We sell small positioning stages through automation dealers, and their customers keep asking for a bigger one: a single-axis ball slide with a lead screw, ready for the customer's own motor. It goes into lab rigs and light assembly machines, indoors, clean and dry, making short moves with rests between. Figure on 300 a year. Travel is 50.8 mm. It carries 16 kg centred on the table, or lifts it upright with the load close to the table, and the load must stay put when the power goes off. Rated moments are 5.11 N m roll, 6.8 pitch and 7.2 yaw. We want straightness within 0.005 mm per 25 mm, repeatability of 0.005 mm, steps of 0.02 mm or finer, and 30 mm/s. People will run it into its ends with the motor stalling, and that mustn't hurt it.

The motor is a NEMA 23 stepper: 1.8 degrees, 0.5 N m, about 0.7 kg, 6.35 mm shaft 21 mm long, 38.1 mm pilot, holes on a 47.14 mm square. It may overhang the customer's plate. Without it, keep the stage within 220 mm long wherever the table stands, 75 mm wide, 50 mm from mounting face to table, and 1.2 kg. It bolts down with #10 socket head screws put in from the table side, in two rows 50.8 mm apart, at spans of 60.3 and 85.7 mm. The table needs #10-32 threads on 35 by 75 mm, and must take a second stage crosswise on the 60.3 mm pattern. Our limit switch kit needs two M3 holes 38 mm apart in each side of the fixed part and two 5 mm apart on the moving part.

We're a small precision machine shop with turning, milling, grinding and sheet cutting. Casting, moulding, extrusion, heat treatment and finishing go to outside firms, and dealers stock the usual standard parts.

The designer's answer:

The load is 16 × 9.81 = 157 N, either down on the table or along the travel when the stage stands upright. The three moments come on top, and I take them one at a time. The worst thrust isn't the payload, though, but a stalled motor, so I need the screw before I can size its bearings and stops.

**Fitting a screw into 50 mm of height**

A screw under the slide would need some 20 mm for its nut, on top of a slide that wants at least 35 mm for its foot, tracks and deck. That makes 55 mm against a limit of 50. So the screw goes inside, between the two ball tracks. The base is a T: a foot 66.5 mm wide and 18.2 mm high, with a rib 38.1 mm wide that holds the screw in a channel 22 mm wide. The carriage is a U over the rib, 24.7 mm high. With 1.6 mm of air between skirts and foot, the stack is 44.5 mm.

The motor stands in line. Folded back beside the slide on a belt, its 57 mm mounting plate would bring the stage's width to about 123 mm, and 75 is allowed. In line, the motor face lies 67 mm beyond the base. With the table on its far stop the stage is 199 mm long.

**The track**

Bought recirculating rails carry the load, but balls entering and leaving the loaded zone add a ripple to the 0.005 mm I have. I choose balls that never leave the load: nine of 6.35 mm on each side, between four hardened 4 mm rods in the corners of two facing grooves. The rods keep the balls off the aluminium. A land 3 mm wide between each pair of rods keeps them in their corners.

The rows lie 42.3 mm apart. A contact dents at about 107 N. I estimate 70 N at most under any one of the rated moments with the table on a stop, a margin of 1.5, still to be tested. On one side a hardened gib presses on the carriage rods through eight M3 set screws. They stand in four pairs, one behind each rod, so the gib can't rock. After the play is gone, 17 degrees more on each screw is 0.5 × 17/360 = 0.024 mm, shared between contacts and aluminium.

A ball row moves half as far as the carriage, and it can creep. Each acetal retainer has a rib that runs between the base rods and meets the end plate or the bearing block, which pushes the row back with every ball still on its rods. The end plates are therefore 1 mm high-yield sheet of S355's class, HC380LA, and not soft sheet.

**Holding the load with the power off**

A ball screw of 2 mm lead would be turned back by 157 × 2/(2π) × 0.9 = 45 N mm, which I won't trust an unpowered stepper to hold. A trapezoidal 10 × 2 screw has a lead angle of atan(2/(π × 9)) = 4.0 degrees. Friction of 0.1 on its flanks gives 5.9 degrees, so it holds. One full step is 2/200 = 0.01 mm.

Lifting takes 157 × 4.5 × tan(4.0° + 8.8°) = 160 N mm at friction 0.15, plus about 55 for the anti-backlash spring: 0.2 N m from a motor of 0.5. At friction 0.1 a stall pushes 500/(4.5 × tan 10°) = 630 N.

The nut has two halves. A bronze body carries the thrust, and a spring pushes an acetal follower onto the other flanks with 3.1 × (27 − 14) = 40 N. That keeps the play closed while 16 kg is accelerated at up to 40/16 = 2.5 m/s². The body's foot sits in a pocket under the deck with 0.15 mm of play at each face, so it can line up with the screw before its four M2.5 screws clamp it. At 0.6 N m they hold about 4 × 1,200 × 0.15 = 720 N.

Two matched angular contact bearings, 6 × 17 × 6 mm, take thrust both ways at the motor end. I take their limit as 1,040 N, to be confirmed with the supplier. The far end of the screw is free: over 95 mm, even its 7.2 mm run-out section would buckle only near 7 kN.

**Running into the ends**

The hard stops lie on the screw's axis, 2.2 mm beyond each end of travel. The nut's nose meets the closed end of the channel, or the follower meets the bearing block. The stall thrust then passes neither through the balls nor through the nut's screws; they see at most the motor's 0.5 N m of torque. At the block's end about 3.6 turns of the follower's thread carry the thrust, 630/(3.6 × 28) = 6 MPa, about a tenth of acetal's yield. The self-locking screw can keep that thrust on after the motor stops, so creep is to be tested. The extra 2.2 mm also uncovers the inner mounting screws, which the carriage's end screws would otherwise overlap.

**The motor end**

An arm 44.4 mm wide and 6.4 mm thick runs from the block to a square flange. It leaves the coupling open to a hex key from both sides and from the table side. With the motor's mass centre about 82 mm from the block, bending is 7 × 82/(44.4 × 6.4²/6) = 2 MPa. Dowels carry the alignment from base to block to arm to flange, and a slit coupling takes up what is left.

**Making 300 a year**

Base and carriage would need only 30 m of each profile a year, too little for extrusion dies, and their tracks need machining anyway. Both are milled from 6061-T6, with the track grooves cut in one clamping on the finished mounting or table face. Together they are about 205 cm³: 0.55 kg, where steel would be 1.6 kg and break the mass limit alone. Block, cap, arm and flange are milled from the same alloy, and all six are anodised. The end plates are laser cut. The screw is turned from 303 stainless. Rods and gib are hardened and ground. Balls, bearings, spring, coupling, dowels and screws are bought. There is no wiring on the stage; the motor lead and any switch leads are the customer's.

**Putting it together**

Bearings, screw, lock nut, cap and nut are built up on the block, and the unit slides into the channel from the motor end. Rods are laid in grease, the carriage is lowered onto the nut's foot, and the ball rows go in from the free end. The gib is set with an indicator on the table. The nut's screws are tightened with the carriage near the motor end, where the screw is held best. Coupling, arm and flange come last. The gib screws can be reached later from the side, and the nut's screws from the table once its load is off. The flange's screws lie under the motor, so the motor comes off first.

**Check against the brief**

- Travel 50.8 mm: met, with 55.2 mm between the stops.
- 16 kg flat and rated moments: met by estimate for one full moment at a time, contact load to be tested; all three at full rating together aren't covered.
- 16 kg upright: met on thrust, with 0.2 N m of the motor's 0.5. The pitch rating limits the load's centre to 6,800/157 − 22.3 = 21 mm above the table; the buyer must say whether that is enough.
- Load held without power: met on paper; to be tested under vibration.
- Straightness and repeatability: to be tested.
- Step: met, 0.01 mm.
- 30 mm/s: 900 rpm, to be tested with the customer's driver, since a stepper's torque falls with speed.
- Short moves with rests: wear isn't shown; it needs a life in cycles from the buyer and an endurance run.
- Stall into the ends: met on paper for a steady stall, 630 N against a bearing limit of 1,040 that the supplier must confirm; a stop hit at full speed is to be tested, once the thrust that the spinning rotor adds is worked out. Above the bearings' limit, the stops need buffers. A motor above 0.8 N m needs its current turned down.
- Size: met, 199 mm long of 220, 66.5 wide of 75, 44.5 of 50 from mounting face to table.
- Mass: met by estimate, about 1 kg of 1.2; to be weighed.
- Motor face, mounting, table and switch holes: met, though with the table on a stop the heads of the inner mounting screws pass the carriage's end screws by only 0.3 mm. The tolerances have yet to be summed; if they use that up, the end screws need flatter heads.

Some weak spots stay open. The crosswise threads leave 0.7 mm of wall at the carriage's sides; the full 75 mm of width would cure that for about 0.1 kg, and is due unless the threads pass a tightening test. The arm's foot has 0.65 mm beside its screw holes and should be thicker. A reversing thrust above 40 N crosses 0.08 mm of thread play and misses the 0.005 mm repeatability; I must ask what thrust to expect and size the spring for it. The flange stands 6.4 mm proud of the mounting face, so the customer's plate must end before it. Table screws that reach more than 0.8 mm through the deck touch the base, so the data sheet must limit their reach to the deck's 9.5 mm. The tracks have no seals, which suits only a clean room or bench.

design.py (build123d, millimetres) builds the pieces and their assembly, and ends with product, the parts list, where each made piece names the folder of its shop programs. Its other words: bodies: what moves as one, the first standing still; joins: how the copies of a body hold; joints: a tree, each at 0 in the pose drawn; stops: copies that meet at the end of a range; couples: gears, screws, belts and cables; order: each copy with the way it comes from, and how far; show: about six seconds of the product at work; stands: false if it is held, hung or bolted down; mounted: what a wall, door or bench holds; planet: wheels on a carrier; carries: the load of its use; yearly: how many are made in a year; spec: the ratings, loads, sizes and flows of such a product; lead: screwed in along its way; tools: tool points with their payload.

FILE: design.py
"""Lead screw ball slide stage with 50.8 mm of travel and an open NEMA 23 bracket.

It lies with its mounting face up and its carriage centred. Bodies, brackets and plates have their origin on the
screw's axis, with y toward the motor and z toward the mounting face; round pieces, cap, nut and strips stand on their own z.
"""
from collections import namedtuple
from math import cos, radians, sin, tan

from build123d import *


# ---------------------------------------------------------------- threads and standard parts
Thread = namedtuple("Thread", "name d pitch drill clearance head_d head_h key counterbore")
M2_5 = Thread("M2.5", 2.5, 0.45, 2.05, 2.9, 4.5, 2.5, 2, 5)
M3 = Thread("M3", 3, 0.5, 2.5, 3.4, 5.5, 3, 2.5, 6)
M4 = Thread("M4", 4, 0.7, 3.3, 4.5, 7, 4, 3, 7.5)
M6_FINE = Thread("M6x0.75", 6, 0.75, 5.25, 6.4, 10, 6, 5, 11)
UNC6 = Thread("6-32", 3.5, 0.794, 2.7, 3.9, 5.7, 3.5, 2.8, 6.4)
UNF10 = Thread("10-32", 4.8, 0.794, 4, 5.1, 7.9, 4.8, 4, 8.8)
MOUNT_SCREW = UNF10._replace(clearance=5.3)  # the user's #10 socket head screws
Button = namedtuple("Button", "thread head_d head_h key")
BUTTON_6, BUTTON_10 = Button(UNC6, 6.7, 1.9, 2), Button(UNF10, 9.2, 2.6, 3.2)  # ASME B18.3
KNURLS, KNURL_W = 40, 0.2  # on the heads of the arm's screws
MOUTH = 0.2  # chamfer at a tapped hole
LEAD_IN = 0.3  # chamfer at a seat, spigot or dowel hole
EDGE = 0.2  # break of an outside edge
TAP_RUNOUT = 3  # pitches drilled beyond a blind thread
DOWEL_D, DOWEL_PRESS_D, DOWEL_SLIP_D = 3, 2.98, 3.03  # ISO 2338 m6 and its two reamed fits
REAM_STOCK, REAM_RUNOUT = 0.2, 0.6

# ---------------------------------------------------------------- slide
LENGTH, WIDTH, HEIGHT = 101.6, 66.5, 44.5
TRAVEL = 50.8
OVERTRAVEL = 2.2  # to each hard stop, where end plate and screw heads clear the inner mounting screws
STOP_AT = TRAVEL / 2 + OVERTRAVEL
END_Y, SIDE_X = LENGTH / 2, WIDTH / 2
MOUNT_Z = 22.2  # the base's mounting face, from the screw's axis
TABLE_Z = MOUNT_Z - HEIGHT

FOOT_H, BASE_H, RIB_W = 18.2, 34.2, 38.1
SHOULDER_Z, RIB_Z = MOUNT_Z - FOOT_H, MOUNT_Z - BASE_H
CHANNEL_W, CHANNEL_Z, CHANNEL_R = 22, 11, 4.2  # room for the nut, closed at the free end
MOUNT_ROWS, MOUNT_INNER, MOUNT_OUTER = 50.8, 60.3, 85.7
MOUNT_CHAMFER_D = 7.1
MOUNT_SINK = 11  # counterbores
SWITCH_PITCH, SWITCH_Z, SWITCH_DEPTH = 38, 13, 6  # M3 in each side, for the optional switch brackets

CARRIAGE_H, DECK_T = 24.7, 9.5
SKIRT_Z, CEILING_Z = TABLE_Z + CARRIAGE_H, TABLE_Z + DECK_T
THROAT_W = 46.4  # between the skirts
# The table has the series' two patterns of #10-32 holes. The second takes a stage stacked crosswise, so it repeats
# the base's inner pattern and lies close to the sides.
TABLE_PATTERN, STACK_PATTERN, STACK_TAP = (35, 75), (MOUNT_INNER, MOUNT_ROWS), 8
FLAG_Y, FLAG_Z, FLAG_PITCH, FLAG_DEPTH = -33, -16, 5, 5  # M3 for the optional switch flag

# Each ball touches four rods, which lie in the corners of two facing grooves. A contact dents at 107 N (4200 MPa);
# the rated moments put 70 N on it at most, at the stops.
TRACK_Z = -4.8
ROD_D, ROD_L, ROD_LEAD_IN = 4, 101.4, 0.5
PRELOAD = 0.01  # the squeeze of both rows together, at about 16 N on each contact
BALL_D, BALL_COUNT, BALL_PITCH, CONTACT_ANGLE = 6.35, 9, 7.8, 45
ROD_RISE = (BALL_D + ROD_D) / 2 * sin(radians(CONTACT_ANGLE))
ROD_REACH = (BALL_D + ROD_D) / 2 * cos(radians(CONTACT_ANGLE)) - PRELOAD / 4
GROOVE_W = 2 * ROD_RISE + ROD_D
LAND_W, LAND_H = 3, 1.5  # between the rods of a pair, in the groove or on the gib: it keeps each in its seat
BASE_ROD_X = 17.5
BALL_X = BASE_ROD_X + ROD_REACH
CARRIAGE_ROD_X = BALL_X + ROD_REACH
BASE_GROOVE_X, CARRIAGE_GROOVE_X = BASE_ROD_X - ROD_D / 2, CARRIAGE_ROD_X + ROD_D / 2
# The balls snap into their pockets, past a lip at each face. The retainer's rib runs between the base's rods, so a
# row that has crept meets the base's end plate or the block and is pushed back, with all of its balls on the rods.
RETAINER_L, RETAINER_W, RETAINER_T, RETAINER_R = 73.6, 10, 2.6, 1
RETAINER_RIB_W, RETAINER_RIB_H = 2.6, 2.4
BALL_POCKET_D, BALL_POCKET_W, BALL_LIP_D = 6.55, 1.6, 6.2
# Set screws press the gib on the right pair of carriage rods, which preloads both rows. They stand in pairs, one
# behind each rod, so that the gib can't rock when one rod takes the load. They are set evenly, with the table
# parallel to the mounting face.
GIB_L, GIB_W, GIB_T, GIB_R, GIB_SLACK = 101, 11, 1.3, 1, 0.3
GIB_GROOVE_X = CARRIAGE_GROOVE_X + GIB_T + GIB_SLACK
GIB_SCREW_PAIRS, GIB_SCREW_PITCH, GIB_SCREW_L = 4, 24, 5

# ---------------------------------------------------------------- end plates
PLATE_T = 1
BASE_PLATE_EDGE_Z, RELIEF_Z = MOUNT_Z - 0.5, MOUNT_Z - 1  # end plate, block and arm stay clear of the mounting face
PLATE_INSET = 0.2  # the carriage's plates, the block and the arm's foot stand back from the slide's sides
PLATE_GAP = 1
PLATE_R, PLATE_INNER_R = 1.5, 0.3
BASE_PLATE_PITCH, BASE_PLATE_MARGIN = 36.4, 5  # its screws' heads bear all round, just inside the edge
BASE_PLATE_Z = BASE_PLATE_EDGE_Z - BASE_PLATE_MARGIN
CARRIAGE_PLATE_PITCH, CARRIAGE_PLATE_Z = 56, -14
BASE_PLATE_SCREW_L, CARRIAGE_PLATE_SCREW_L = 9.5, 7.9
BASE_PLATE_TAP, CARRIAGE_PLATE_TAP = 10, 8.5

# ---------------------------------------------------------------- bearing block and cap
BLOCK_T = 12.7
BLOCK_R = 3.2  # between foot and upright
BLOCK_SCREW_PITCH, BLOCK_SCREW_Z, BLOCK_SCREW_L, BLOCK_SINK, BLOCK_TAP = 33, 9.5, 16, 4.5, 9
DOWEL_PITCH, BLOCK_DOWEL_L, DOWEL_DEPTH = 22, 24, 6.5
BOSS_D, BOSS_L = 21, 2.5  # carries the bearing seat on into the channel
# Two angular contact bearings, matched face to face, bear 1040 N of thrust each way; a stalling motor gives 630 N.
# The lock nut, at 2 N m, clamps the inner rings solidly to the shoulder, and the cap's screws, at 0.3 N m, clamp the
# outer rings to the lip. The preload is ground into the pair, so neither torque goes through the balls.
BEARING_BORE, BEARING_D, BEARING_W, INNER_RING_D = 6, 17, 6, 9.6  # 706A DF
BLOCK_LIP, OUTER_RING_LAND_D = 2, 14.5  # lip and spigot touch the outer rings only
LIP_RELIEF, LIP_HOLE_D = 0.5, 9.2  # lip and cap close round the shaft and keep the grease in
WASHER_D, WASHER_T = 8, 1  # shim ring 6 x 8 x 1
JOURNAL_D, INNER_RING_LAND_D = BEARING_BORE - 0.01, 8.5  # g6
BOSS_Y = END_Y - BOSS_L
BEARING_YS = [BOSS_Y + BLOCK_LIP + k * BEARING_W for k in range(2)]
SEAT_DEPTH = BLOCK_T + BOSS_L - BLOCK_LIP
CAP_Y = BEARING_YS[1] + BEARING_W
CAP_W, CAP_T, CAP_R, SPIGOT_L, SPIGOT_D = 24, 4.5, 2, 3.5, BEARING_D - 0.1
CAP_RECESS, CAP_HOLE_D = 6.5, 7
CAP_SCREW_PITCH, CAP_SCREW_L, CAP_TAP = 18, 12, 6.5
LOCK_NUT_D, LOCK_NUT_L, LOCK_NUT_AF = 13, 5, 11
LOCK_SCREW_L, LOCK_TIP_D, LOCK_TIP_L = 3, 2, 0.8  # the set screw's brass tip spares the fine thread
LOCK_NUT_Y = CAP_Y + WASHER_T

# ---------------------------------------------------------------- motor bracket
MOTOR_FACE_Y = END_Y + 67
FLANGE_W, FLANGE_T = 57.2, 9.5
MOTOR_PITCH, PILOT_D = 47.14, 38.15  # NEMA 23: holes on a 47.14 square, a recess for the 38.1 pilot
PILOT_DEPTH, FLANGE_BORE_D = 3.5, 31.8
FLANGE_Y = MOTOR_FACE_Y - FLANGE_T
ARM_W, ARM_T, ARM_FOOT_L = 44.4, 6.4, 6.4
ARM_Y, ARM_Z = END_Y + BLOCK_T, RELIEF_Z - ARM_T / 2
ARM_L = FLANGE_Y - ARM_Y
ARM_SCREW_PITCH = 54.8
ARM_SCREW_L = 15.9
FLANGE_SCREW_PITCH, FLANGE_SCREW_L, FLANGE_SINK, FLANGE_TAP = 32, CAP_SCREW_L, 3.5, 7
FLANGE_DOWEL_L, FLANGE_DOWEL_SEAT = 10, 4
AXIS_Z = FLANGE_W / 2  # the screw's axis above the floor

# ---------------------------------------------------------------- lead screw, nut and coupling
SCREW_D, LEAD, ROOT_D, ROOT_W, FLANK_ANGLE = 10, 2, 7.5, 0.6, 15  # Tr 10 x 2, right-handed
SCREW_Y, SCREW_L, THREAD_L = -43, 128, 88
RUNOUT_D, RUNOUT_L = 7.2, 4
OVERRUN = 0.2  # of a thread's groove, past the crest
JOURNAL_AT = BEARING_YS[0] - SCREW_Y
LOCK_THREAD_AT = CAP_Y - SCREW_Y
STUB_D, STUB_L = 5, 11
# The nut is in two halves. The bronze body carries the thrust; its foot stands in a pocket in the carriage, and
# can shift there to line up with the screw. Its four screws, at 0.6 N m, then hold it against about 700 N.
NUT_W, NUT_T, NUT_Z, NUT_R = 20, 12.7, 9, 2
NUT_Y, NUT_PATTERN = -8.7, (13, 7)
NUT_BORE_D, NUT_ROOT_D, NUT_MOUTH_D, NUT_PLAY = 8, 10.5, 11, 0.08  # Tr 10 x 2
NUT_SCREW_L, NUT_SINK, NUT_TAP = 8, 4.7, 5.2
POCKET_PLAY = 0.15  # at each face of the foot
POCKET_W, POCKET_L, POCKET_DEPTH, POCKET_R = 28, NUT_T + 2 * POCKET_PLAY, 1, 3.2
NUT_FOOT_Z = CEILING_Z - POCKET_DEPTH
# The hard stops lie on the screw's axis: the body's nose meets the channel's end, and the follower the block's boss.
# A stall thus loads neither the ball rows nor the nut's screws.
NOSE_D, NOSE_L = 13.5, 2
NUT_L, NOSE_Y = NOSE_L + NUT_T, NUT_Y - NUT_T / 2 - NOSE_L
CHANNEL_Y = NOSE_Y - STOP_AT
# A spring pushes the acetal follower onto the other flanks with 40 N, which takes up play and wear.
# The follower's flat foot lies along the carriage's ceiling, so that it can't turn.
FOLLOWER_L, FOLLOWER_GAP = 12, 0.2
FOLLOWER_Y = BOSS_Y - STOP_AT - FOLLOWER_L
SPRING_D, SPRING_WIRE, SPRING_COILS, SPRING_FREE_L = 12.5, 1.25, 5.5, 27  # DIN 2098, 3.1 N/mm
SPRING_SEAT_D, SPRING_SEAT = 14, 1.5
SPRING_Y = NOSE_Y + NUT_L - SPRING_SEAT
SPRING_L = FOLLOWER_Y + SPRING_SEAT - SPRING_Y
COUPLING_D, COUPLING_L, HUB_L, MOTOR_SHAFT_D = 20, 26, 7, 6.35  # NEMA 23 shaft
COUPLING_Y = SCREW_Y + SCREW_L - HUB_L
SLIT_W, SLIT_PITCH, COUPLING_RELIEF_D = 0.4, 1.3, 7
CLAMP_X, CLAMP_SEAT, CLAMP_SCREW_L = 6.3, 2.2, 8
CLAMP_ZS = (HUB_L / 2, COUPLING_L - HUB_L / 2)


# ---------------------------------------------------------------- patterns and outlines
def row(count, pitch):
    return [(k - (count - 1) / 2) * pitch for k in range(count)]


def grid(across, along):
    return [(u, v) for v in row(2, along) for u in row(2, across)]


def pair(pitch, y, z):
    return [(x, y, z) for x in row(2, pitch)]


def symmetric(half):
    """A closed outline of (x, z, corner radius) from its right half."""
    return half + [(-x, z, r) for x, z, r in reversed(half)]


MOUNT_HOLES = grid(MOUNT_ROWS, MOUNT_INNER) + grid(MOUNT_ROWS, MOUNT_OUTER)
TABLE_HOLES = [(x, y, TABLE_Z) for x, y in grid(*TABLE_PATTERN)]
STACK_HOLES = [(x, y, TABLE_Z) for x, y in grid(*STACK_PATTERN)]
NUT_SCREW_HOLES = [(x, NUT_Y + y, TABLE_Z) for x, y in grid(*NUT_PATTERN)]
SWITCH_HOLES = {side: [(side * SIDE_X, y, SWITCH_Z) for y in row(2, SWITCH_PITCH)] for side in (-1, 1)}
FLAG_HOLES = [(-SIDE_X, FLAG_Y, FLAG_Z + z) for z in row(2, FLAG_PITCH)]
GIB_HOLES = [(SIDE_X, y, TRACK_Z + z) for y in row(GIB_SCREW_PAIRS, GIB_SCREW_PITCH) for z in (-ROD_RISE, ROD_RISE)]
CAP_HOLES = grid(CAP_SCREW_PITCH, CAP_SCREW_PITCH)
MOTOR_HOLES = grid(MOTOR_PITCH, MOTOR_PITCH)
NUT_HOLES = [(x, -NUT_FOOT_Z, NUT_Y + y - NOSE_Y) for x, y in grid(*NUT_PATTERN)]

PLATE_X, NOTCH_X = SIDE_X - PLATE_INSET, RIB_W / 2 + PLATE_GAP
BASE_PLATE_OUTLINE = symmetric([
    (RIB_W / 2, RIB_Z, PLATE_R), (RIB_W / 2, SHOULDER_Z, PLATE_INNER_R),
    (SIDE_X, SHOULDER_Z, PLATE_R / 2), (SIDE_X, BASE_PLATE_EDGE_Z, PLATE_R / 2)])
CARRIAGE_PLATE_OUTLINE = symmetric([
    (PLATE_X, TABLE_Z + PLATE_INSET, PLATE_R), (PLATE_X, SKIRT_Z, PLATE_R / 2),
    (NOTCH_X, SKIRT_Z, PLATE_R / 2), (NOTCH_X, RIB_Z - PLATE_GAP, PLATE_INNER_R)])
BLOCK_OUTLINE = symmetric([
    (RIB_W / 2, RIB_Z, 0), (RIB_W / 2, SHOULDER_Z, BLOCK_R), (PLATE_X, SHOULDER_Z, 0), (PLATE_X, RELIEF_Z, 0)])
NUT_OUTLINE, FOLLOWER_OUTLINE = [  # in their own x and y, with y toward the table
    symmetric([(NUT_W / 2, -NUT_Z, NUT_R), (NUT_W / 2, -foot, 0)]) for foot in (NUT_FOOT_Z, CEILING_Z + FOLLOWER_GAP)]

LEFT, RIGHT, REAR, FRONT, UP, DOWN = (-1, 0, 0), (1, 0, 0), (0, 1, 0), (0, -1, 0), (0, 0, 1), (0, 0, -1)
STANDING, HANGING = (Align.CENTER, Align.CENTER, Align.MIN), (Align.CENTER, Align.CENTER, Align.MAX)


# ---------------------------------------------------------------- features
def facing(normal, points):
    """Places on a face that looks along normal."""
    return Locations(*[Plane(point, z_dir=normal).location for point in points])


def tapped(thread, depth):
    CounterSinkHole(thread.d / 2, thread.d / 2 + MOUTH, depth, 90)
    Hole(thread.drill / 2, depth + TAP_RUNOUT * thread.pitch)


def seat(d, depth):
    CounterSinkHole(d / 2, d / 2 + LEAD_IN, depth, 90)


def ream_drill(d):
    return round(d - REAM_STOCK, 1)


def reamed(d, depth):
    seat(d, depth)
    Hole(ream_drill(d) / 2, depth + REAM_RUNOUT)


def counterbored(thread, sink):
    CounterBoreHole(thread.clearance / 2, thread.counterbore / 2, sink)


def end_sketch(outline, plane=Plane.XZ):
    """An outline with rounded corners, across the screw's axis."""
    with BuildSketch(plane) as section:
        Polygon(*[(x, z) for x, z, _ in outline], align=None)
        for x, z, r in outline:
            if r:
                fillet(section.vertices().sort_by_distance((x, z, 0))[0], r)
    return section.sketch


def half_section(*points):
    """The (radius, z) section of a round piece."""
    with BuildSketch(Plane.XZ) as section:
        Polygon(*points, align=None)
    return section.sketch


def thread_turn(r0, width0, r1, width1):
    """One turn of a trapezoidal groove, which starts on +x at z = 0."""
    section = half_section((r0, -width0 / 2), (r1, -width1 / 2), (r1, width1 / 2), (r0, width0 / 2))
    with BuildPart() as turn:
        with BuildLine() as path:
            Helix(LEAD, LEAD, r0)
        sweep(section, path.line, is_frenet=True)
    return turn.part


def groove_width(r):
    """The width of the lead screw's groove at radius r."""
    return ROOT_W + (2 * r - ROOT_D) * tan(radians(FLANK_ANGLE))


def nut_groove_width(r):
    return LEAD - groove_width(r) + NUT_PLAY


def nut_phase(y):
    """The height at which the groove crosses +x, in a half of the nut that begins at y."""
    # Each half is drawn in the middle of its play, which the spring closes
    return (SCREW_Y - y + LEAD / 2) % LEAD


def nut_groove():
    inside, root = NUT_BORE_D / 2 - OVERRUN, NUT_ROOT_D / 2
    return thread_turn(inside, nut_groove_width(inside), root, nut_groove_width(root))


# ---------------------------------------------------------------- made pieces
def make_base():
    with BuildPart() as base:
        with BuildSketch(Plane.XZ) as section:
            with Locations((0, SHOULDER_Z)):
                Rectangle(WIDTH, FOOT_H, align=(Align.CENTER, Align.MIN))
                Rectangle(RIB_W, BASE_H - FOOT_H, align=(Align.CENTER, Align.MAX))
            with Locations(*[(side * BASE_ROD_X, TRACK_Z) for side in (-1, 1)]):
                Rectangle(ROD_D, GROOVE_W, mode=Mode.SUBTRACT)
            with Locations((0, TRACK_Z)):
                Rectangle(2 * (BASE_GROOVE_X + LAND_H), LAND_W)
        extrude(section.sketch, END_Y, both=True)
        with BuildSketch(Plane.XY.offset(RIB_Z)) as channel:
            with Locations((0, CHANNEL_Y)):
                RectangleRounded(CHANNEL_W, LENGTH, CHANNEL_R, align=(Align.CENTER, Align.MIN))
        extrude(channel.sketch, CHANNEL_Z - RIB_Z, mode=Mode.SUBTRACT)
        chamfer(base.edges().group_by(Axis.Z)[-1], EDGE)
        with facing(UP, [(x, y, MOUNT_Z) for x, y in MOUNT_HOLES]):
            CounterSinkHole(MOUNT_SCREW.clearance / 2, MOUNT_CHAMFER_D / 2, FOOT_H, 90)
        with facing(DOWN, [(x, y, SHOULDER_Z) for x, y in MOUNT_HOLES]):
            Hole(MOUNT_SCREW.counterbore / 2, MOUNT_SINK)
        with facing(FRONT, pair(BASE_PLATE_PITCH, -END_Y, BASE_PLATE_Z)):
            tapped(UNF10, BASE_PLATE_TAP)
        with facing(REAR, pair(BLOCK_SCREW_PITCH, END_Y, BLOCK_SCREW_Z)):
            tapped(M4, BLOCK_TAP)
        with facing(REAR, pair(DOWEL_PITCH, END_Y, ARM_Z)):
            reamed(DOWEL_SLIP_D, DOWEL_DEPTH)
        for side, holes in SWITCH_HOLES.items():
            with facing((side, 0, 0), holes):
                tapped(M3, SWITCH_DEPTH)
    return base.part


def make_carriage():
    with BuildPart() as carriage:
        with BuildSketch(Plane.XZ):
            with Locations((0, TABLE_Z)):
                Rectangle(WIDTH, CARRIAGE_H, align=(Align.CENTER, Align.MIN))
            with Locations((0, CEILING_Z)):
                Rectangle(THROAT_W, CARRIAGE_H, align=(Align.CENTER, Align.MIN), mode=Mode.SUBTRACT)
            with Locations((-CARRIAGE_GROOVE_X, TRACK_Z)):  # both grooves; the right one is deeper, for the gib
                Rectangle(CARRIAGE_GROOVE_X + GIB_GROOVE_X, GROOVE_W, align=(Align.MIN, Align.CENTER), mode=Mode.SUBTRACT)
                Rectangle(LAND_H, LAND_W, align=(Align.MIN, Align.CENTER))
        extrude(amount=END_Y, both=True)
        chamfer(carriage.edges().group_by(Axis.Z)[0], EDGE)
        with BuildSketch(Plane.XY.offset(CEILING_Z)) as pocket:
            with Locations((0, NUT_Y)):
                RectangleRounded(POCKET_W, POCKET_L, POCKET_R)
        extrude(pocket.sketch, -POCKET_DEPTH, mode=Mode.SUBTRACT)
        chamfer(carriage.edges(Select.LAST).group_by(Axis.Z)[-1], LEAD_IN)
        with facing(DOWN, TABLE_HOLES):
            tapped(UNF10, DECK_T)
        with facing(DOWN, STACK_HOLES):
            tapped(UNF10, STACK_TAP)
        with facing(DOWN, NUT_SCREW_HOLES):
            counterbored(M2_5, NUT_SINK)
        with facing(LEFT, FLAG_HOLES):
            tapped(M3, FLAG_DEPTH)
        with facing(RIGHT, GIB_HOLES):
            tapped(M3, SIDE_X - CARRIAGE_GROOVE_X)
        for end in (-1, 1):
            with facing((0, end, 0), pair(CARRIAGE_PLATE_PITCH, end * END_Y, CARRIAGE_PLATE_Z)):
                tapped(UNC6, CARRIAGE_PLATE_TAP)
    return carriage.part


def end_plate(outline, thread, pitch, z):
    section = end_sketch(outline)
    with BuildPart() as plate:
        extrude(section, PLATE_T, dir=REAR)
        with facing(FRONT, pair(pitch, 0, z)):
            Hole(thread.clearance / 2)
    return plate.part


def make_base_end_plate():
    return end_plate(BASE_PLATE_OUTLINE, UNF10, BASE_PLATE_PITCH, BASE_PLATE_Z)


def make_carriage_end_plate():
    return end_plate(CARRIAGE_PLATE_OUTLINE, UNC6, CARRIAGE_PLATE_PITCH, CARRIAGE_PLATE_Z)


def make_track_rod():
    with BuildPart() as rod:
        Cylinder(ROD_D / 2, ROD_L)
        chamfer(rod.edges().filter_by(GeomType.CIRCLE), ROD_LEAD_IN)
    return rod.part


def make_gib():
    with BuildPart() as gib:
        with BuildSketch():
            RectangleRounded(GIB_W, GIB_L, GIB_R)
        extrude(amount=GIB_T)
        Box(LAND_W, GIB_L, LAND_H, align=HANGING)
    return gib.part


def make_retainer():
    with BuildPart() as retainer:
        with BuildSketch():
            RectangleRounded(RETAINER_W, RETAINER_L, RETAINER_R)
        extrude(amount=RETAINER_T / 2, both=True)
        with Locations((0, 0, RETAINER_T / 2)):
            Box(RETAINER_RIB_W, RETAINER_L, RETAINER_RIB_H, align=STANDING)
        with GridLocations(0, BALL_PITCH, 1, BALL_COUNT):
            Hole(BALL_LIP_D / 2)
            Cylinder(BALL_POCKET_D / 2, BALL_POCKET_W, mode=Mode.SUBTRACT)
    return retainer.part


def make_bearing_block():
    section = end_sketch(BLOCK_OUTLINE)
    with BuildPart() as block:
        extrude(section, BLOCK_T, dir=REAR)
        chamfer(block.edges().group_by(Axis.Y)[-1], EDGE)
        with facing(FRONT, [(0, 0, 0)]):
            Cylinder(BOSS_D / 2, BOSS_L, align=STANDING)
        chamfer(block.edges().group_by(Axis.Y)[0], LEAD_IN)
        with facing(REAR, [(0, BLOCK_T, 0)]):
            seat(BEARING_D, SEAT_DEPTH)  # H7, for two 706A bearings
            CounterBoreHole(LIP_HOLE_D / 2, OUTER_RING_LAND_D / 2, SEAT_DEPTH + LIP_RELIEF)
        with facing(REAR, pair(BLOCK_SCREW_PITCH, BLOCK_T, BLOCK_SCREW_Z)):
            counterbored(M4, BLOCK_SINK)
        with facing(REAR, pair(DOWEL_PITCH, BLOCK_T, ARM_Z)):
            reamed(DOWEL_PRESS_D, BLOCK_T)
        with facing(REAR, pair(ARM_SCREW_PITCH, BLOCK_T, ARM_Z)):
            tapped(UNF10, BLOCK_T)
        with facing(REAR, [(x, BLOCK_T, z) for x, z in CAP_HOLES]):
            tapped(M3, CAP_TAP)
    return block.part


def make_bearing_cap():
    with BuildPart() as cap:
        Cylinder(SPIGOT_D / 2, SPIGOT_L, align=STANDING)
        chamfer(cap.edges().group_by(Axis.Z)[0], LEAD_IN)
        with BuildSketch(Plane.XY.offset(SPIGOT_L)):
            RectangleRounded(CAP_W, CAP_W, CAP_R)
        extrude(amount=CAP_T)
        chamfer(cap.edges().group_by(Axis.Z)[-1], EDGE)
        with facing(DOWN, [(0, 0, 0)]):
            CounterBoreHole(CAP_HOLE_D / 2, OUTER_RING_LAND_D / 2, CAP_RECESS)
        with Locations(*CAP_HOLES):
            Hole(M3.clearance / 2)
    return cap.part


def make_motor_arm():
    with BuildPart() as arm:
        with BuildSketch(Plane.XY.offset(RELIEF_Z)):
            Rectangle(2 * PLATE_X, ARM_FOOT_L, align=(Align.CENTER, Align.MIN))
            Rectangle(ARM_W, ARM_L, align=(Align.CENTER, Align.MIN))
        extrude(amount=-ARM_T)
        with facing(FRONT, pair(ARM_SCREW_PITCH, 0, ARM_Z)):
            Hole(UNF10.clearance / 2)
        for normal, y in ((FRONT, 0), (REAR, ARM_L)):
            with facing(normal, pair(DOWEL_PITCH, y, ARM_Z)):
                reamed(DOWEL_SLIP_D, DOWEL_DEPTH)
        with facing(REAR, pair(FLANGE_SCREW_PITCH, ARM_L, ARM_Z)):
            tapped(M3, FLANGE_TAP)
    return arm.part


def make_motor_flange():
    with BuildPart() as flange:
        with BuildSketch(Plane.XZ):
            Rectangle(FLANGE_W, FLANGE_W)
        extrude(amount=FLANGE_T, dir=REAR)
        chamfer(flange.edges().filter_by(Plane.XZ), EDGE)
        with facing(REAR, [(0, FLANGE_T, 0)]):
            seat(PILOT_D, PILOT_DEPTH)
            Hole(FLANGE_BORE_D / 2)
        for normal, y in ((FRONT, 0), (REAR, FLANGE_T)):
            with facing(normal, [(x, y, z) for x, z in MOTOR_HOLES]):
                tapped(UNF10, FLANGE_T)
        with facing(REAR, pair(FLANGE_SCREW_PITCH, FLANGE_T, ARM_Z)):
            counterbored(M3, FLANGE_SINK)
        with facing(FRONT, pair(DOWEL_PITCH, 0, ARM_Z)):
            reamed(DOWEL_PRESS_D, FLANGE_DOWEL_SEAT)
    return flange.part


def make_nut_body():
    section, groove = end_sketch(NUT_OUTLINE, Plane.XY.offset(NOSE_L)), nut_groove()
    with BuildPart() as nut:
        extrude(section, NUT_T, dir=UP)
        Cylinder(NOSE_D / 2, NOSE_L, align=STANDING)
        with facing(UP, [(0, 0, NUT_L)]):
            seat(SPRING_SEAT_D, SPRING_SEAT)
        with facing(DOWN, [(0, 0, 0)]):
            CounterSinkHole(NUT_BORE_D / 2, NUT_MOUTH_D / 2, NUT_L, 90)
        with facing(REAR, NUT_HOLES):
            tapped(M2_5, NUT_TAP)
        with Locations(*[(0, 0, nut_phase(NOSE_Y) + k * LEAD) for k in range(-2, round(NUT_L / LEAD) + 1)]):
            add(groove, mode=Mode.SUBTRACT)
    return nut.part


def make_nut_follower():
    section, groove = end_sketch(FOLLOWER_OUTLINE, Plane.XY), nut_groove()
    with BuildPart() as follower:
        extrude(section, FOLLOWER_L, dir=UP)
        with facing(DOWN, [(0, 0, 0)]):
            seat(SPRING_SEAT_D, SPRING_SEAT)
        with facing(UP, [(0, 0, FOLLOWER_L)]):
            CounterSinkHole(NUT_BORE_D / 2, NUT_MOUTH_D / 2, FOLLOWER_L, 90)
        with Locations(*[(0, 0, nut_phase(FOLLOWER_Y) + k * LEAD) for k in range(-2, FOLLOWER_L // LEAD + 1)]):
            add(groove, mode=Mode.SUBTRACT)
    return follower.part


# The turned blank as (radius, z), from the free tip: thread, run-out, shoulder, journal, stub for the coupling.
THREAD_CHAMFER = (SCREW_D - RUNOUT_D) / 2
STUB_AT = SCREW_L - STUB_L
SCREW_PROFILE = [
    (RUNOUT_D / 2, 0), (SCREW_D / 2, THREAD_CHAMFER), (SCREW_D / 2, THREAD_L),
    (RUNOUT_D / 2, THREAD_L + THREAD_CHAMFER), (RUNOUT_D / 2, THREAD_L + RUNOUT_L),
    (INNER_RING_LAND_D / 2, THREAD_L + RUNOUT_L), (INNER_RING_LAND_D / 2, JOURNAL_AT),
    (JOURNAL_D / 2, JOURNAL_AT), (JOURNAL_D / 2, STUB_AT - (JOURNAL_D - STUB_D) / 2),
    (STUB_D / 2, STUB_AT), (STUB_D / 2, SCREW_L - LEAD_IN), (STUB_D / 2 - LEAD_IN, SCREW_L)]


def make_lead_screw():
    blank = half_section((0, 0), *SCREW_PROFILE, (0, SCREW_L))
    outside = SCREW_D / 2 + OVERRUN
    groove = thread_turn(ROOT_D / 2, ROOT_W, outside, groove_width(outside))
    with BuildPart() as screw:
        revolve(blank, Axis.Z)
        with Locations(*[(0, 0, k * LEAD) for k in range(-1, THREAD_L // LEAD + 2)]):
            add(groove, mode=Mode.SUBTRACT)
    return screw.part


def make_lock_nut():
    with BuildPart() as nut:
        Cylinder(LOCK_NUT_D / 2, LOCK_NUT_L, align=STANDING)
        chamfer(nut.edges().filter_by(GeomType.CIRCLE), LEAD_IN)
        Box(LOCK_NUT_AF, 2 * LOCK_NUT_D, LOCK_NUT_L, align=STANDING, mode=Mode.INTERSECT)
        for normal, z in ((DOWN, 0), (UP, LOCK_NUT_L)):
            with facing(normal, [(0, 0, z)]):
                tapped(M6_FINE, LOCK_NUT_L)
        with facing(REAR, [(0, LOCK_NUT_D / 2, LOCK_NUT_L / 2)]):
            Hole(M3.d / 2, LOCK_NUT_D / 2)
    return nut.part


# ---------------------------------------------------------------- bought pieces
def make_nut_spring():
    """At its fitted length, with its ends ground flat; the closed end coils have the pitch of the others"""
    with BuildPart() as spring:
        with BuildLine():
            coil = Helix(SPRING_L / SPRING_COILS, SPRING_L, SPRING_D / 2)
        with BuildSketch(Plane(coil @ 0, z_dir=coil % 0)):
            Circle(SPRING_WIRE / 2)
        sweep(is_frenet=True)
        Box(2 * SPRING_D, 2 * SPRING_D, SPRING_L, align=STANDING, mode=Mode.INTERSECT)
    return spring.part


def make_coupling():
    """Two clamp hubs, and between them two flexing zones of crossed slits."""
    with BuildPart() as coupling:
        Cylinder(COUPLING_D / 2, COUPLING_L, rotation=(0, 0, 180), align=STANDING)
        chamfer(coupling.edges().filter_by(GeomType.CIRCLE), LEAD_IN)
        with Locations((0, 0, COUPLING_L / 2)):
            Cylinder(COUPLING_RELIEF_D / 2, COUPLING_L - 2 * HUB_L, mode=Mode.SUBTRACT)
        for end, inward, bore, clamp_z in zip((0, COUPLING_L), (1, -1), (STUB_D, MOTOR_SHAFT_D), CLAMP_ZS):
            with facing((0, 0, -inward), [(0, 0, end)]):
                seat(bore, HUB_L)
            for k, angle in enumerate((0, 180, 90, 270)):
                with Locations(Location((0, 0, end + inward * (HUB_L + k * SLIT_PITCH)), (0, 0, angle))):
                    with Locations((COUPLING_D / 4, 0)):
                        Box(COUPLING_D, 2 * COUPLING_D, SLIT_W, mode=Mode.SUBTRACT)
            with Locations((COUPLING_D / 2, 0, clamp_z)):
                Box(COUPLING_D, 2 * SLIT_W, HUB_L, mode=Mode.SUBTRACT)
            with facing(REAR, [(CLAMP_X, CLAMP_SEAT, clamp_z)]):
                Cylinder(M2_5.counterbore / 2, COUPLING_D, align=STANDING, mode=Mode.SUBTRACT)
                Hole(M2_5.clearance / 2, CLAMP_SEAT)
                Hole(M2_5.d / 2)
    return coupling.part


def make_ring(bore, outside, width, corner=0):
    with BuildPart() as ring:
        Cylinder(outside / 2, width, align=STANDING)
        if corner:
            chamfer(ring.edges().filter_by(GeomType.CIRCLE), corner)
        Hole(bore / 2)
    return ring.part


def make_ball():
    with BuildPart() as ball:
        Sphere(BALL_D / 2)
    return ball.part


def make_dowel(d, length):
    with BuildPart() as dowel:
        Cylinder(d / 2, length, align=STANDING)
        chamfer(dowel.edges().filter_by(GeomType.CIRCLE), d / 10)
    return dowel.part


def hexagon(key, z):
    with BuildSketch(Plane.XY.offset(z)) as socket:
        RegularPolygon(key / 2, 6, major_radius=False)
    return socket.sketch


def make_cap_screw(thread, length, knurls=0):
    socket = hexagon(thread.key, thread.head_h)
    with BuildPart() as screw:
        Cylinder(thread.d / 2, length, align=HANGING)
        Cylinder(thread.head_d / 2, thread.head_h, align=STANDING)
        ends = screw.edges().group_by(Axis.Z)
        chamfer(ends[0] + ends[-1], thread.d / 10)
        chamfer(screw.edges().filter_by_position(Axis.Z, 0, 0).filter_by(GeomType.CIRCLE).sort_by(SortBy.RADIUS)[-1], thread.d / 20)
        extrude(socket, -0.55 * thread.head_h, mode=Mode.SUBTRACT)
        if knurls:
            with PolarLocations(thread.head_d / 2, knurls):
                Box(KNURL_W, KNURL_W, 0.8 * thread.head_h, rotation=(0, 0, 45), align=STANDING, mode=Mode.SUBTRACT)
    return screw.part


def make_button_screw(button, length):
    thread, head_d, head_h, key = button
    r, tip, rim, crown = thread.d / 2, thread.d / 10, head_h / 5, 0.65 * key
    socket = hexagon(key, head_h)
    with BuildPart() as screw:
        with BuildSketch(Plane.XZ):
            with BuildLine():
                Polyline((crown, head_h), (0, head_h), (0, -length), (r - tip, -length), (r, tip - length), (r, 0),
                         (head_d / 2, 0), (head_d / 2, rim))
                RadiusArc((head_d / 2, rim), (crown, head_h), -0.6 * head_d)
            make_face()
        revolve(axis=Axis.Z)
        extrude(socket, -0.7 * head_h, mode=Mode.SUBTRACT)
    return screw.part


def make_set_screw(thread, length):
    socket = hexagon(thread.d / 2, 0)
    with BuildPart() as screw:
        Cylinder(thread.d / 2, length, align=HANGING)
        chamfer(screw.edges().group_by(Axis.Z)[0], 0.12 * thread.d)
        extrude(socket, -0.4 * length, mode=Mode.SUBTRACT)
    return screw.part


def make_lock_screw_tip():
    with BuildPart() as tip:
        Cylinder(LOCK_TIP_D / 2, LOCK_TIP_L, align=STANDING)
    return tip.part


# ---------------------------------------------------------------- assembly
TO_MOTOR, TO_FREE_END, TO_TABLE = (-90, 0, 0), (90, 0, 0), (180, 0, 0)  # where a piece's z points
TO_RIGHT, TO_LEFT = (0, 90, 0), (0, -90, 0)


def at(x, y, z, turn=(0, 0, 0)):
    """A place measured from the middle of the slide, on the screw's axis."""
    return Location((x, y, AXIS_Z + z), turn)

if __name__ == "__main__":
    rod, ball, retainer, carriage_plate = make_track_rod(), make_ball(), make_retainer(), make_carriage_end_plate()
    base_plate_screw = make_button_screw(BUTTON_10, BASE_PLATE_SCREW_L)
    carriage_plate_screw = make_button_screw(BUTTON_6, CARRIAGE_PLATE_SCREW_L)
    gib_screw = make_set_screw(M3, GIB_SCREW_L)
    block_screw, cap_screw = make_cap_screw(M4, BLOCK_SCREW_L), make_cap_screw(M3, CAP_SCREW_L)
    arm_screw, flange_screw = make_cap_screw(UNF10, ARM_SCREW_L, KNURLS), make_cap_screw(M3, FLANGE_SCREW_L)
    nut_screw, clamp_screw = make_cap_screw(M2_5, NUT_SCREW_L), make_cap_screw(M2_5, CLAMP_SCREW_L)
    block_dowel, flange_dowel = make_dowel(DOWEL_D, BLOCK_DOWEL_L), make_dowel(DOWEL_D, FLANGE_DOWEL_L)
    inner_ring = make_ring(BEARING_BORE, INNER_RING_D, BEARING_W)
    outer_ring = make_ring(INNER_RING_D + 0.2, BEARING_D, BEARING_W, LEAD_IN)
    plate_y, lock_y, lock_z = END_Y + PLATE_T, LOCK_NUT_Y + LOCK_NUT_L / 2, -JOURNAL_D / 2

    assembly = Compound(children=[
        at(0, 0, 0) * make_base(),  # Base-1
        at(0, 0, 0) * make_carriage(),  # Carriage-1
        *[at(side * x, 0, TRACK_Z + z, TO_MOTOR) * rod
          for x in (BASE_ROD_X, CARRIAGE_ROD_X) for side in (-1, 1) for z in (-ROD_RISE, ROD_RISE)],  # Track rod
        *[at(x, 0, TRACK_Z, turn) * retainer for x, turn in ((-BALL_X, TO_RIGHT), (BALL_X, TO_LEFT))],  # Retainer
        *[at(side * BALL_X, y, TRACK_Z) * ball for side in (-1, 1) for y in row(BALL_COUNT, BALL_PITCH)],  # Ball
        at(CARRIAGE_GROOVE_X, 0, TRACK_Z, TO_RIGHT) * make_gib(),  # Gib-1
        *[at(CARRIAGE_GROOVE_X + GIB_T + GIB_SCREW_L, y, z, TO_RIGHT) * gib_screw for _, y, z in GIB_HOLES],  # Gib screw
        at(0, -plate_y, 0) * make_base_end_plate(),  # Base end plate-1
        *[at(*p, TO_FREE_END) * base_plate_screw for p in pair(BASE_PLATE_PITCH, -plate_y, BASE_PLATE_Z)],  # Base plate screw
        *[at(0, y, 0) * carriage_plate for y in (-plate_y, END_Y)],  # Carriage end plate
        *[at(*p, turn) * carriage_plate_screw for y, turn in ((-plate_y, TO_FREE_END), (plate_y, TO_MOTOR))
          for p in pair(CARRIAGE_PLATE_PITCH, y, CARRIAGE_PLATE_Z)],  # Carriage plate screw
        at(0, END_Y, 0) * make_bearing_block(),  # Bearing block-1
        *[at(*p, TO_MOTOR) * block_screw for p in pair(BLOCK_SCREW_PITCH, ARM_Y - BLOCK_SINK, BLOCK_SCREW_Z)],  # Block screw
        *[at(*p, TO_MOTOR) * block_dowel for p in pair(DOWEL_PITCH, END_Y + (BLOCK_T - BLOCK_DOWEL_L) / 2, ARM_Z)],  # Block dowel
        *[at(0, y, 0, TO_MOTOR) * outer_ring for y in BEARING_YS],  # Bearing outer ring
        *[at(0, y, 0, TO_MOTOR) * inner_ring for y in BEARING_YS],  # Bearing inner ring
        at(0, CAP_Y, 0, TO_MOTOR) * make_bearing_cap(),  # Bearing cap-1
        *[at(x, CAP_Y + SPIGOT_L + CAP_T, z, TO_MOTOR) * cap_screw for x, z in CAP_HOLES],  # Bearing cap screw
        at(0, SCREW_Y, 0, TO_MOTOR) * make_lead_screw(),  # Lead screw-1
        at(0, CAP_Y, 0, TO_MOTOR) * make_ring(BEARING_BORE + 0.1, WASHER_D, WASHER_T),  # Washer-1
        at(0, LOCK_NUT_Y, 0, TO_MOTOR) * make_lock_nut(),  # Lock nut-1
        at(0, lock_y, lock_z - LOCK_TIP_L - LOCK_SCREW_L, TO_TABLE) * make_set_screw(M3, LOCK_SCREW_L),  # Lock screw-1
        at(0, lock_y, lock_z, TO_TABLE) * make_lock_screw_tip(),  # Lock screw tip-1
        at(0, NOSE_Y, 0, TO_MOTOR) * make_nut_body(),  # Nut body-1
        at(0, FOLLOWER_Y, 0, TO_MOTOR) * make_nut_follower(),  # Nut follower-1
        at(0, SPRING_Y, 0, TO_MOTOR) * make_nut_spring(),  # Nut spring-1
        *[at(x, y, z + NUT_SINK, TO_TABLE) * nut_screw for x, y, z in NUT_SCREW_HOLES],  # Nut screw
        at(0, COUPLING_Y, 0, TO_MOTOR) * make_coupling(),  # Coupling-1
        *[at(CLAMP_X, COUPLING_Y + z, -CLAMP_SEAT, TO_TABLE) * clamp_screw for z in CLAMP_ZS],  # Clamp screw
        at(0, ARM_Y, 0) * make_motor_arm(),  # Motor arm-1
        *[at(*p, TO_MOTOR) * arm_screw for p in pair(ARM_SCREW_PITCH, ARM_Y + ARM_FOOT_L, ARM_Z)],  # Arm screw
        at(0, FLANGE_Y, 0) * make_motor_flange(),  # Motor flange-1
        *[at(*p, TO_MOTOR) * flange_screw for p in pair(FLANGE_SCREW_PITCH, MOTOR_FACE_Y - FLANGE_SINK, ARM_Z)],  # Flange screw
        *[at(*p, TO_FREE_END) * flange_dowel for p in pair(DOWEL_PITCH, FLANGE_Y + FLANGE_DOWEL_SEAT, ARM_Z)],  # Flange dowel
    ])


# ---------------------------------------------------------------- product
def copies(name, last, first=1):
    return [f"{name}-{k}" for k in range(first, last + 1)]


def put(names, way, travel):
    return {"put": [names] if isinstance(names, str) else names, "from": way, "travel": travel}


def anodised(folder):
    return {"folder": folder, "material": "aluminium 6061-T6", "finish": "#303036 anodised"}


def named_screw(name, thread, length, finish):
    return {"bought": name, "material": "steel", "finish": finish,
            "threads": [{"male": True, "d": thread.d, "pitch": thread.pitch, "from": [0, 0, 0], "to": [0, 0, -length]}]}


PAYLOAD_KG, PAYLOAD_N = 16, 157
ROLL_NMM, PITCH_NMM, YAW_NMM = 5110, 6800, 7200  # rated moments
MOTOR_NMM = 500  # the user's NEMA 23 stepper; lifting the payload takes about 200, and the bearings allow a stall at 800
SCREW_TURN, STOP_TURN = 360 * TRAVEL / 2 / LEAD, 360 * STOP_AT / LEAD  # degrees from the middle to the travel's end and the stop
BEARING = f"angular contact ball bearing 706A, {BEARING_BORE} x {BEARING_D} x {BEARING_W}, of a matched DF pair with light preload"
LOCK_SCREW = f"brass-tipped set screw M3x{LOCK_SCREW_L}"
BALL_ROWS = {"left": copies("Ball", BALL_COUNT), "right": copies("Ball", 2 * BALL_COUNT, BALL_COUNT + 1)}

# The stage is sold as a bare axis: motor, driver, switches and cables are the user's, so it lists no drives.
product = {
    "name": "Lead screw ball slide stage, 50.8 mm travel",
    "yearly": 300,
    "pieces": {
        "Base": anodised("base"),
        "Carriage": anodised("carriage"),
        "Bearing block": anodised("bearing_block"),
        "Bearing cap": anodised("bearing_cap"),
        "Motor arm": anodised("motor_arm"),
        "Motor flange": anodised("motor_flange"),
        "Base end plate": {"folder": "base_end_plate", "material": "structural steel S355", "finish": "#303036 blackened steel"},
        "Carriage end plate": {"folder": "carriage_end_plate", "material": "structural steel S355", "finish": "blackened steel"},
        "Track rod": {"folder": "track_rod", "material": "bearing steel 100Cr6", "finish": "steel"},
        "Gib": {"folder": "gib", "material": "tool steel O1", "finish": "steel"},
        "Retainer": {"folder": "retainer", "material": "acetal (POM)", "finish": "white plastic"},
        "Nut body": {"folder": "nut_body", "material": "phosphor bronze", "finish": "bronze"},
        "Nut follower": {"folder": "nut_follower", "material": "acetal (POM)", "finish": "white plastic"},
        "Lead screw": {"folder": "lead_screw", "material": "stainless steel 303", "finish": "stainless steel", "threads": [
            {"male": True, "d": M6_FINE.d, "pitch": M6_FINE.pitch, "from": [0, 0, LOCK_THREAD_AT], "to": [0, 0, STUB_AT]}]},
        "Lock nut": {"folder": "lock_nut", "material": "free-cutting steel 11SMnPb30", "finish": "blackened steel", "threads": [
            {"male": False, "d": M6_FINE.d, "pitch": M6_FINE.pitch, "from": [0, 0, 0], "to": [0, 0, LOCK_NUT_L]}]},
        "Ball": {"bought": f"BALL {BALL_D}"},
        "Bearing outer ring": {"bought": BEARING, "material": "bearing steel 100Cr6", "finish": "steel", "grams": 4.5},
        "Bearing inner ring": {"bought": BEARING, "material": "bearing steel 100Cr6", "finish": "steel", "grams": 2},
        "Washer": {"bought": f"shim washer {BEARING_BORE} x {WASHER_D} x {WASHER_T}", "material": "steel", "finish": "steel"},
        "Nut spring": {"bought": f"compression spring DIN 2098 {SPRING_WIRE} x {SPRING_D} x {SPRING_FREE_L}, free length {SPRING_FREE_L}",
                       "material": "stainless spring steel 301", "finish": "stainless steel", "grams": 2},
        "Coupling": {
            "bought": f"multi-beam clamp coupling {COUPLING_D} x {COUPLING_L}, bores {STUB_D} and {MOTOR_SHAFT_D}",
            "material": "aluminium 7075-T6", "finish": "aluminium", "grams": 17, "threads": [
                {"male": False, "d": M2_5.d, "pitch": M2_5.pitch, "from": [CLAMP_X, -SLIT_W, z], "to": [CLAMP_X, -CLAMP_SCREW_L, z]}
                for z in CLAMP_ZS]},
        "Clamp screw": {"bought": f"ISO4762 M2.5x{CLAMP_SCREW_L}", "finish": "blackened steel"},
        "Base plate screw": named_screw("button head socket screw #10-32 x 3/8", UNF10, BASE_PLATE_SCREW_L, "blackened steel"),
        "Carriage plate screw": named_screw("button head socket screw #6-32 x 5/16", UNC6, CARRIAGE_PLATE_SCREW_L, "stainless steel"),
        "Arm screw": named_screw("socket head cap screw #10-32 x 5/8", UNF10, ARM_SCREW_L, "blackened steel"),
        "Block screw": {"bought": f"ISO4762 M4x{BLOCK_SCREW_L}", "finish": "blackened steel"},
        "Bearing cap screw": {"bought": f"ISO4762 M3x{CAP_SCREW_L}", "finish": "blackened steel"},
        "Flange screw": {"bought": f"ISO4762 M3x{FLANGE_SCREW_L}", "finish": "blackened steel"},
        "Nut screw": {"bought": f"ISO4762 M2.5x{NUT_SCREW_L}", "finish": "blackened steel"},
        "Gib screw": {"bought": f"ISO4026 M3x{GIB_SCREW_L}", "finish": "blackened steel"},
        "Lock screw": named_screw(LOCK_SCREW, M3, LOCK_SCREW_L, "blackened steel"),
        "Lock screw tip": {"bought": LOCK_SCREW, "material": "brass C360", "finish": "brass"},
        "Block dowel": {"bought": f"ISO2338 {DOWEL_D}x{BLOCK_DOWEL_L}"},
        "Flange dowel": {"bought": f"ISO2338 {DOWEL_D}x{FLANGE_DOWEL_L}"},
    },
    "bodies": {
        "base": ["Base-1"],
        "carriage": ["Carriage-1", *copies("Track rod", 8, 5), "Gib-1", *copies("Gib screw", len(GIB_HOLES)),
                     *copies("Carriage end plate", 2), *copies("Carriage plate screw", 4),
                     "Nut body-1", "Nut follower-1", "Nut spring-1", *copies("Nut screw", 4)],
        "spindle": ["Lead screw-1", *copies("Bearing inner ring", 2), "Washer-1", "Lock nut-1", "Lock screw-1", "Lock screw tip-1",
                    "Coupling-1", *copies("Clamp screw", 2)],
        "left balls": ["Retainer-1", *BALL_ROWS["left"]],
        "right balls": ["Retainer-2", *BALL_ROWS["right"]],
    },
    # Gib, lock, bearing cap and nut screws get removable thread locker, which is not listed as a join
    "joins": [
        *[[ball, retainer, "snap"] for retainer, balls in zip(copies("Retainer", 2), BALL_ROWS.values()) for ball in balls],
        *[[dowel, "Bearing block-1", "press"] for dowel in copies("Block dowel", 2)],
        *[[dowel, "Motor flange-1", "press"] for dowel in copies("Flange dowel", 2)],
        ["Coupling-1", "Lead screw-1", "clamp"],
    ],
    "joints": [
        {"name": "screw", "type": "hinge", "on": "base", "moves": "spindle", "at": [0, BEARING_YS[1], AXIS_Z], "axis": FRONT,
         "range": [-STOP_TURN, STOP_TURN]},
        {"name": "travel", "type": "slide", "on": "base", "moves": "carriage", "at": [0, 0, AXIS_Z + TRACK_Z], "axis": REAR,
         "range": [-STOP_AT, STOP_AT]},
        *[{"name": f"{name} row", "type": "slide", "on": "base", "moves": f"{name} balls", "at": [side * BALL_X, 0, AXIS_Z + TRACK_Z],
           "axis": REAR, "range": [-STOP_AT / 2, STOP_AT / 2]} for name, side in (("left", -1), ("right", 1))],
    ],
    "couples": [
        {"follows": "travel", "drive": "screw", "ratio": LEAD / 360, "between": ["Nut body-1", "Lead screw-1"]},
        # The balls roll between fixed and moving rods, so each row goes half as far as the carriage.
        {"follows": "left row", "drive": "travel", "ratio": 0.5, "between": ["Ball-5", "Track rod-5"], "friction": True, "planet": True},
        {"follows": "right row", "drive": "travel", "ratio": 0.5, "between": ["Ball-14", "Track rod-7"], "friction": True, "planet": True},
    ],
    "stops": [{"joint": "travel", "at": -STOP_AT, "between": ["Nut body-1", "Base-1"]},
              {"joint": "travel", "at": STOP_AT, "between": ["Nut follower-1", "Bearing block-1"]}],
    # The stage is built standing on its mounting face, with channel and nut in view until the carriage goes on.
    "order": [
        {"put": ["Base-1"]},
        {"group": "drive", "steps": [
            {"put": ["Bearing block-1"]},
            put(copies("Block dowel", 2), REAR, 25),
            put(["Bearing outer ring-1", "Bearing inner ring-1"], REAR, 20),
            put(["Bearing outer ring-2", "Bearing inner ring-2"], REAR, 20),
            put("Lead screw-1", FRONT, 45),
            put("Washer-1", REAR, 30),
            put("Lock nut-1", REAR, 30),
            put(["Lock screw-1", "Lock screw tip-1"], DOWN, 15),
            put("Bearing cap-1", REAR, 30),
            put(copies("Bearing cap screw", 4), REAR, 30),
            {"group": "nut", "steps": [  # gripped end to end, with the spring squeezed, while the screw is wound through
                {"put": ["Nut body-1"]},
                put("Nut spring-1", REAR, 15),
                put("Nut follower-1", REAR, 15)]},
            {**put("@nut", FRONT, 66), "lead": LEAD, "at": [0, 0, AXIS_Z]}]},
        put("@drive", REAR, 100),
        put(copies("Block screw", 2), REAR, 45),
        put(copies("Track rod", 2), LEFT, 20),  # each rod is bedded in grease, in a seat of its own
        put(copies("Track rod", 4, 3), RIGHT, 20),
        {"group": "table", "steps": [
            {"put": ["Carriage-1"]},
            put("Carriage end plate-2", REAR, 15),
            put(copies("Carriage plate screw", 4, 3), REAR, 15),
            put("Gib-1", FRONT, 110),
            put(copies("Track rod", 8, 5), FRONT, 110)]},
        put("@table", DOWN, 30),  # its pocket rests on the nut's foot, which holds it at the height of the track
        {"group": "left row", "steps": [{"put": ["Retainer-1"]}, put(BALL_ROWS["left"], LEFT, 10)]},
        put("@left row", FRONT, 95),
        {"group": "right row", "steps": [{"put": ["Retainer-2"]}, put(BALL_ROWS["right"], RIGHT, 10)]},
        put("@right row", FRONT, 95),
        put("Carriage end plate-1", FRONT, 15),
        put(copies("Carriage plate screw", 2), FRONT, 15),
        put(copies("Gib screw", len(GIB_HOLES)), RIGHT, 10),
        put(copies("Nut screw", 4), DOWN, 20),
        put("Base end plate-1", FRONT, 15),
        put(copies("Base plate screw", 2), FRONT, 15),
        put("Coupling-1", REAR, 15),
        put(copies("Clamp screw", 2), DOWN, 30),
        put("Motor arm-1", REAR, 45),
        put(copies("Arm screw", 2), REAR, 60),
        {"group": "flange", "steps": [{"put": ["Motor flange-1"]}, put(copies("Flange dowel", 2), FRONT, 15)]},
        put("@flange", REAR, 15),
        put(copies("Flange screw", 2), REAR, 25),
    ],
    "show": [
        {"move": {"screw": -SCREW_TURN}, "seconds": 1.5},
        {"move": {"screw": SCREW_TURN}, "seconds": 3},
        {"move": {"screw": 0}, "seconds": 1.5},
    ],
    "tools": [{"on": "Carriage-1", "at": [0, 0, AXIS_Z + TABLE_Z], "payload_kg": PAYLOAD_KG}],
    "carries": [{"on": ["Carriage-1"], "newtons": PAYLOAD_N}],
    "stands": False,
    "mounted": ["Base-1"],
    "spec": {
        "grams": 950,
        "size": [MOTOR_FACE_Y + END_Y + PLATE_T + BUTTON_10.head_h, WIDTH, FLANGE_W],
        "mates": [["Motor flange-1", "NEMA 23"]],
        "work": [{"drive": "screw", "by": "motor", "out": "travel", "travel": TRAVEL, "newtons": PAYLOAD_N, "rated": MOTOR_NMM}],
        "loads": [{"on": "Carriage-1", "newtons": PAYLOAD_N, "way": way, "at": [x, y, AXIS_Z + TABLE_Z]} for way, x, y in (
            (FRONT, 0, 0), (UP, ROLL_NMM / PAYLOAD_N, 0), (UP, 0, PITCH_NMM / PAYLOAD_N), (RIGHT, 0, YAW_NMM / PAYLOAD_N))],
    },
}
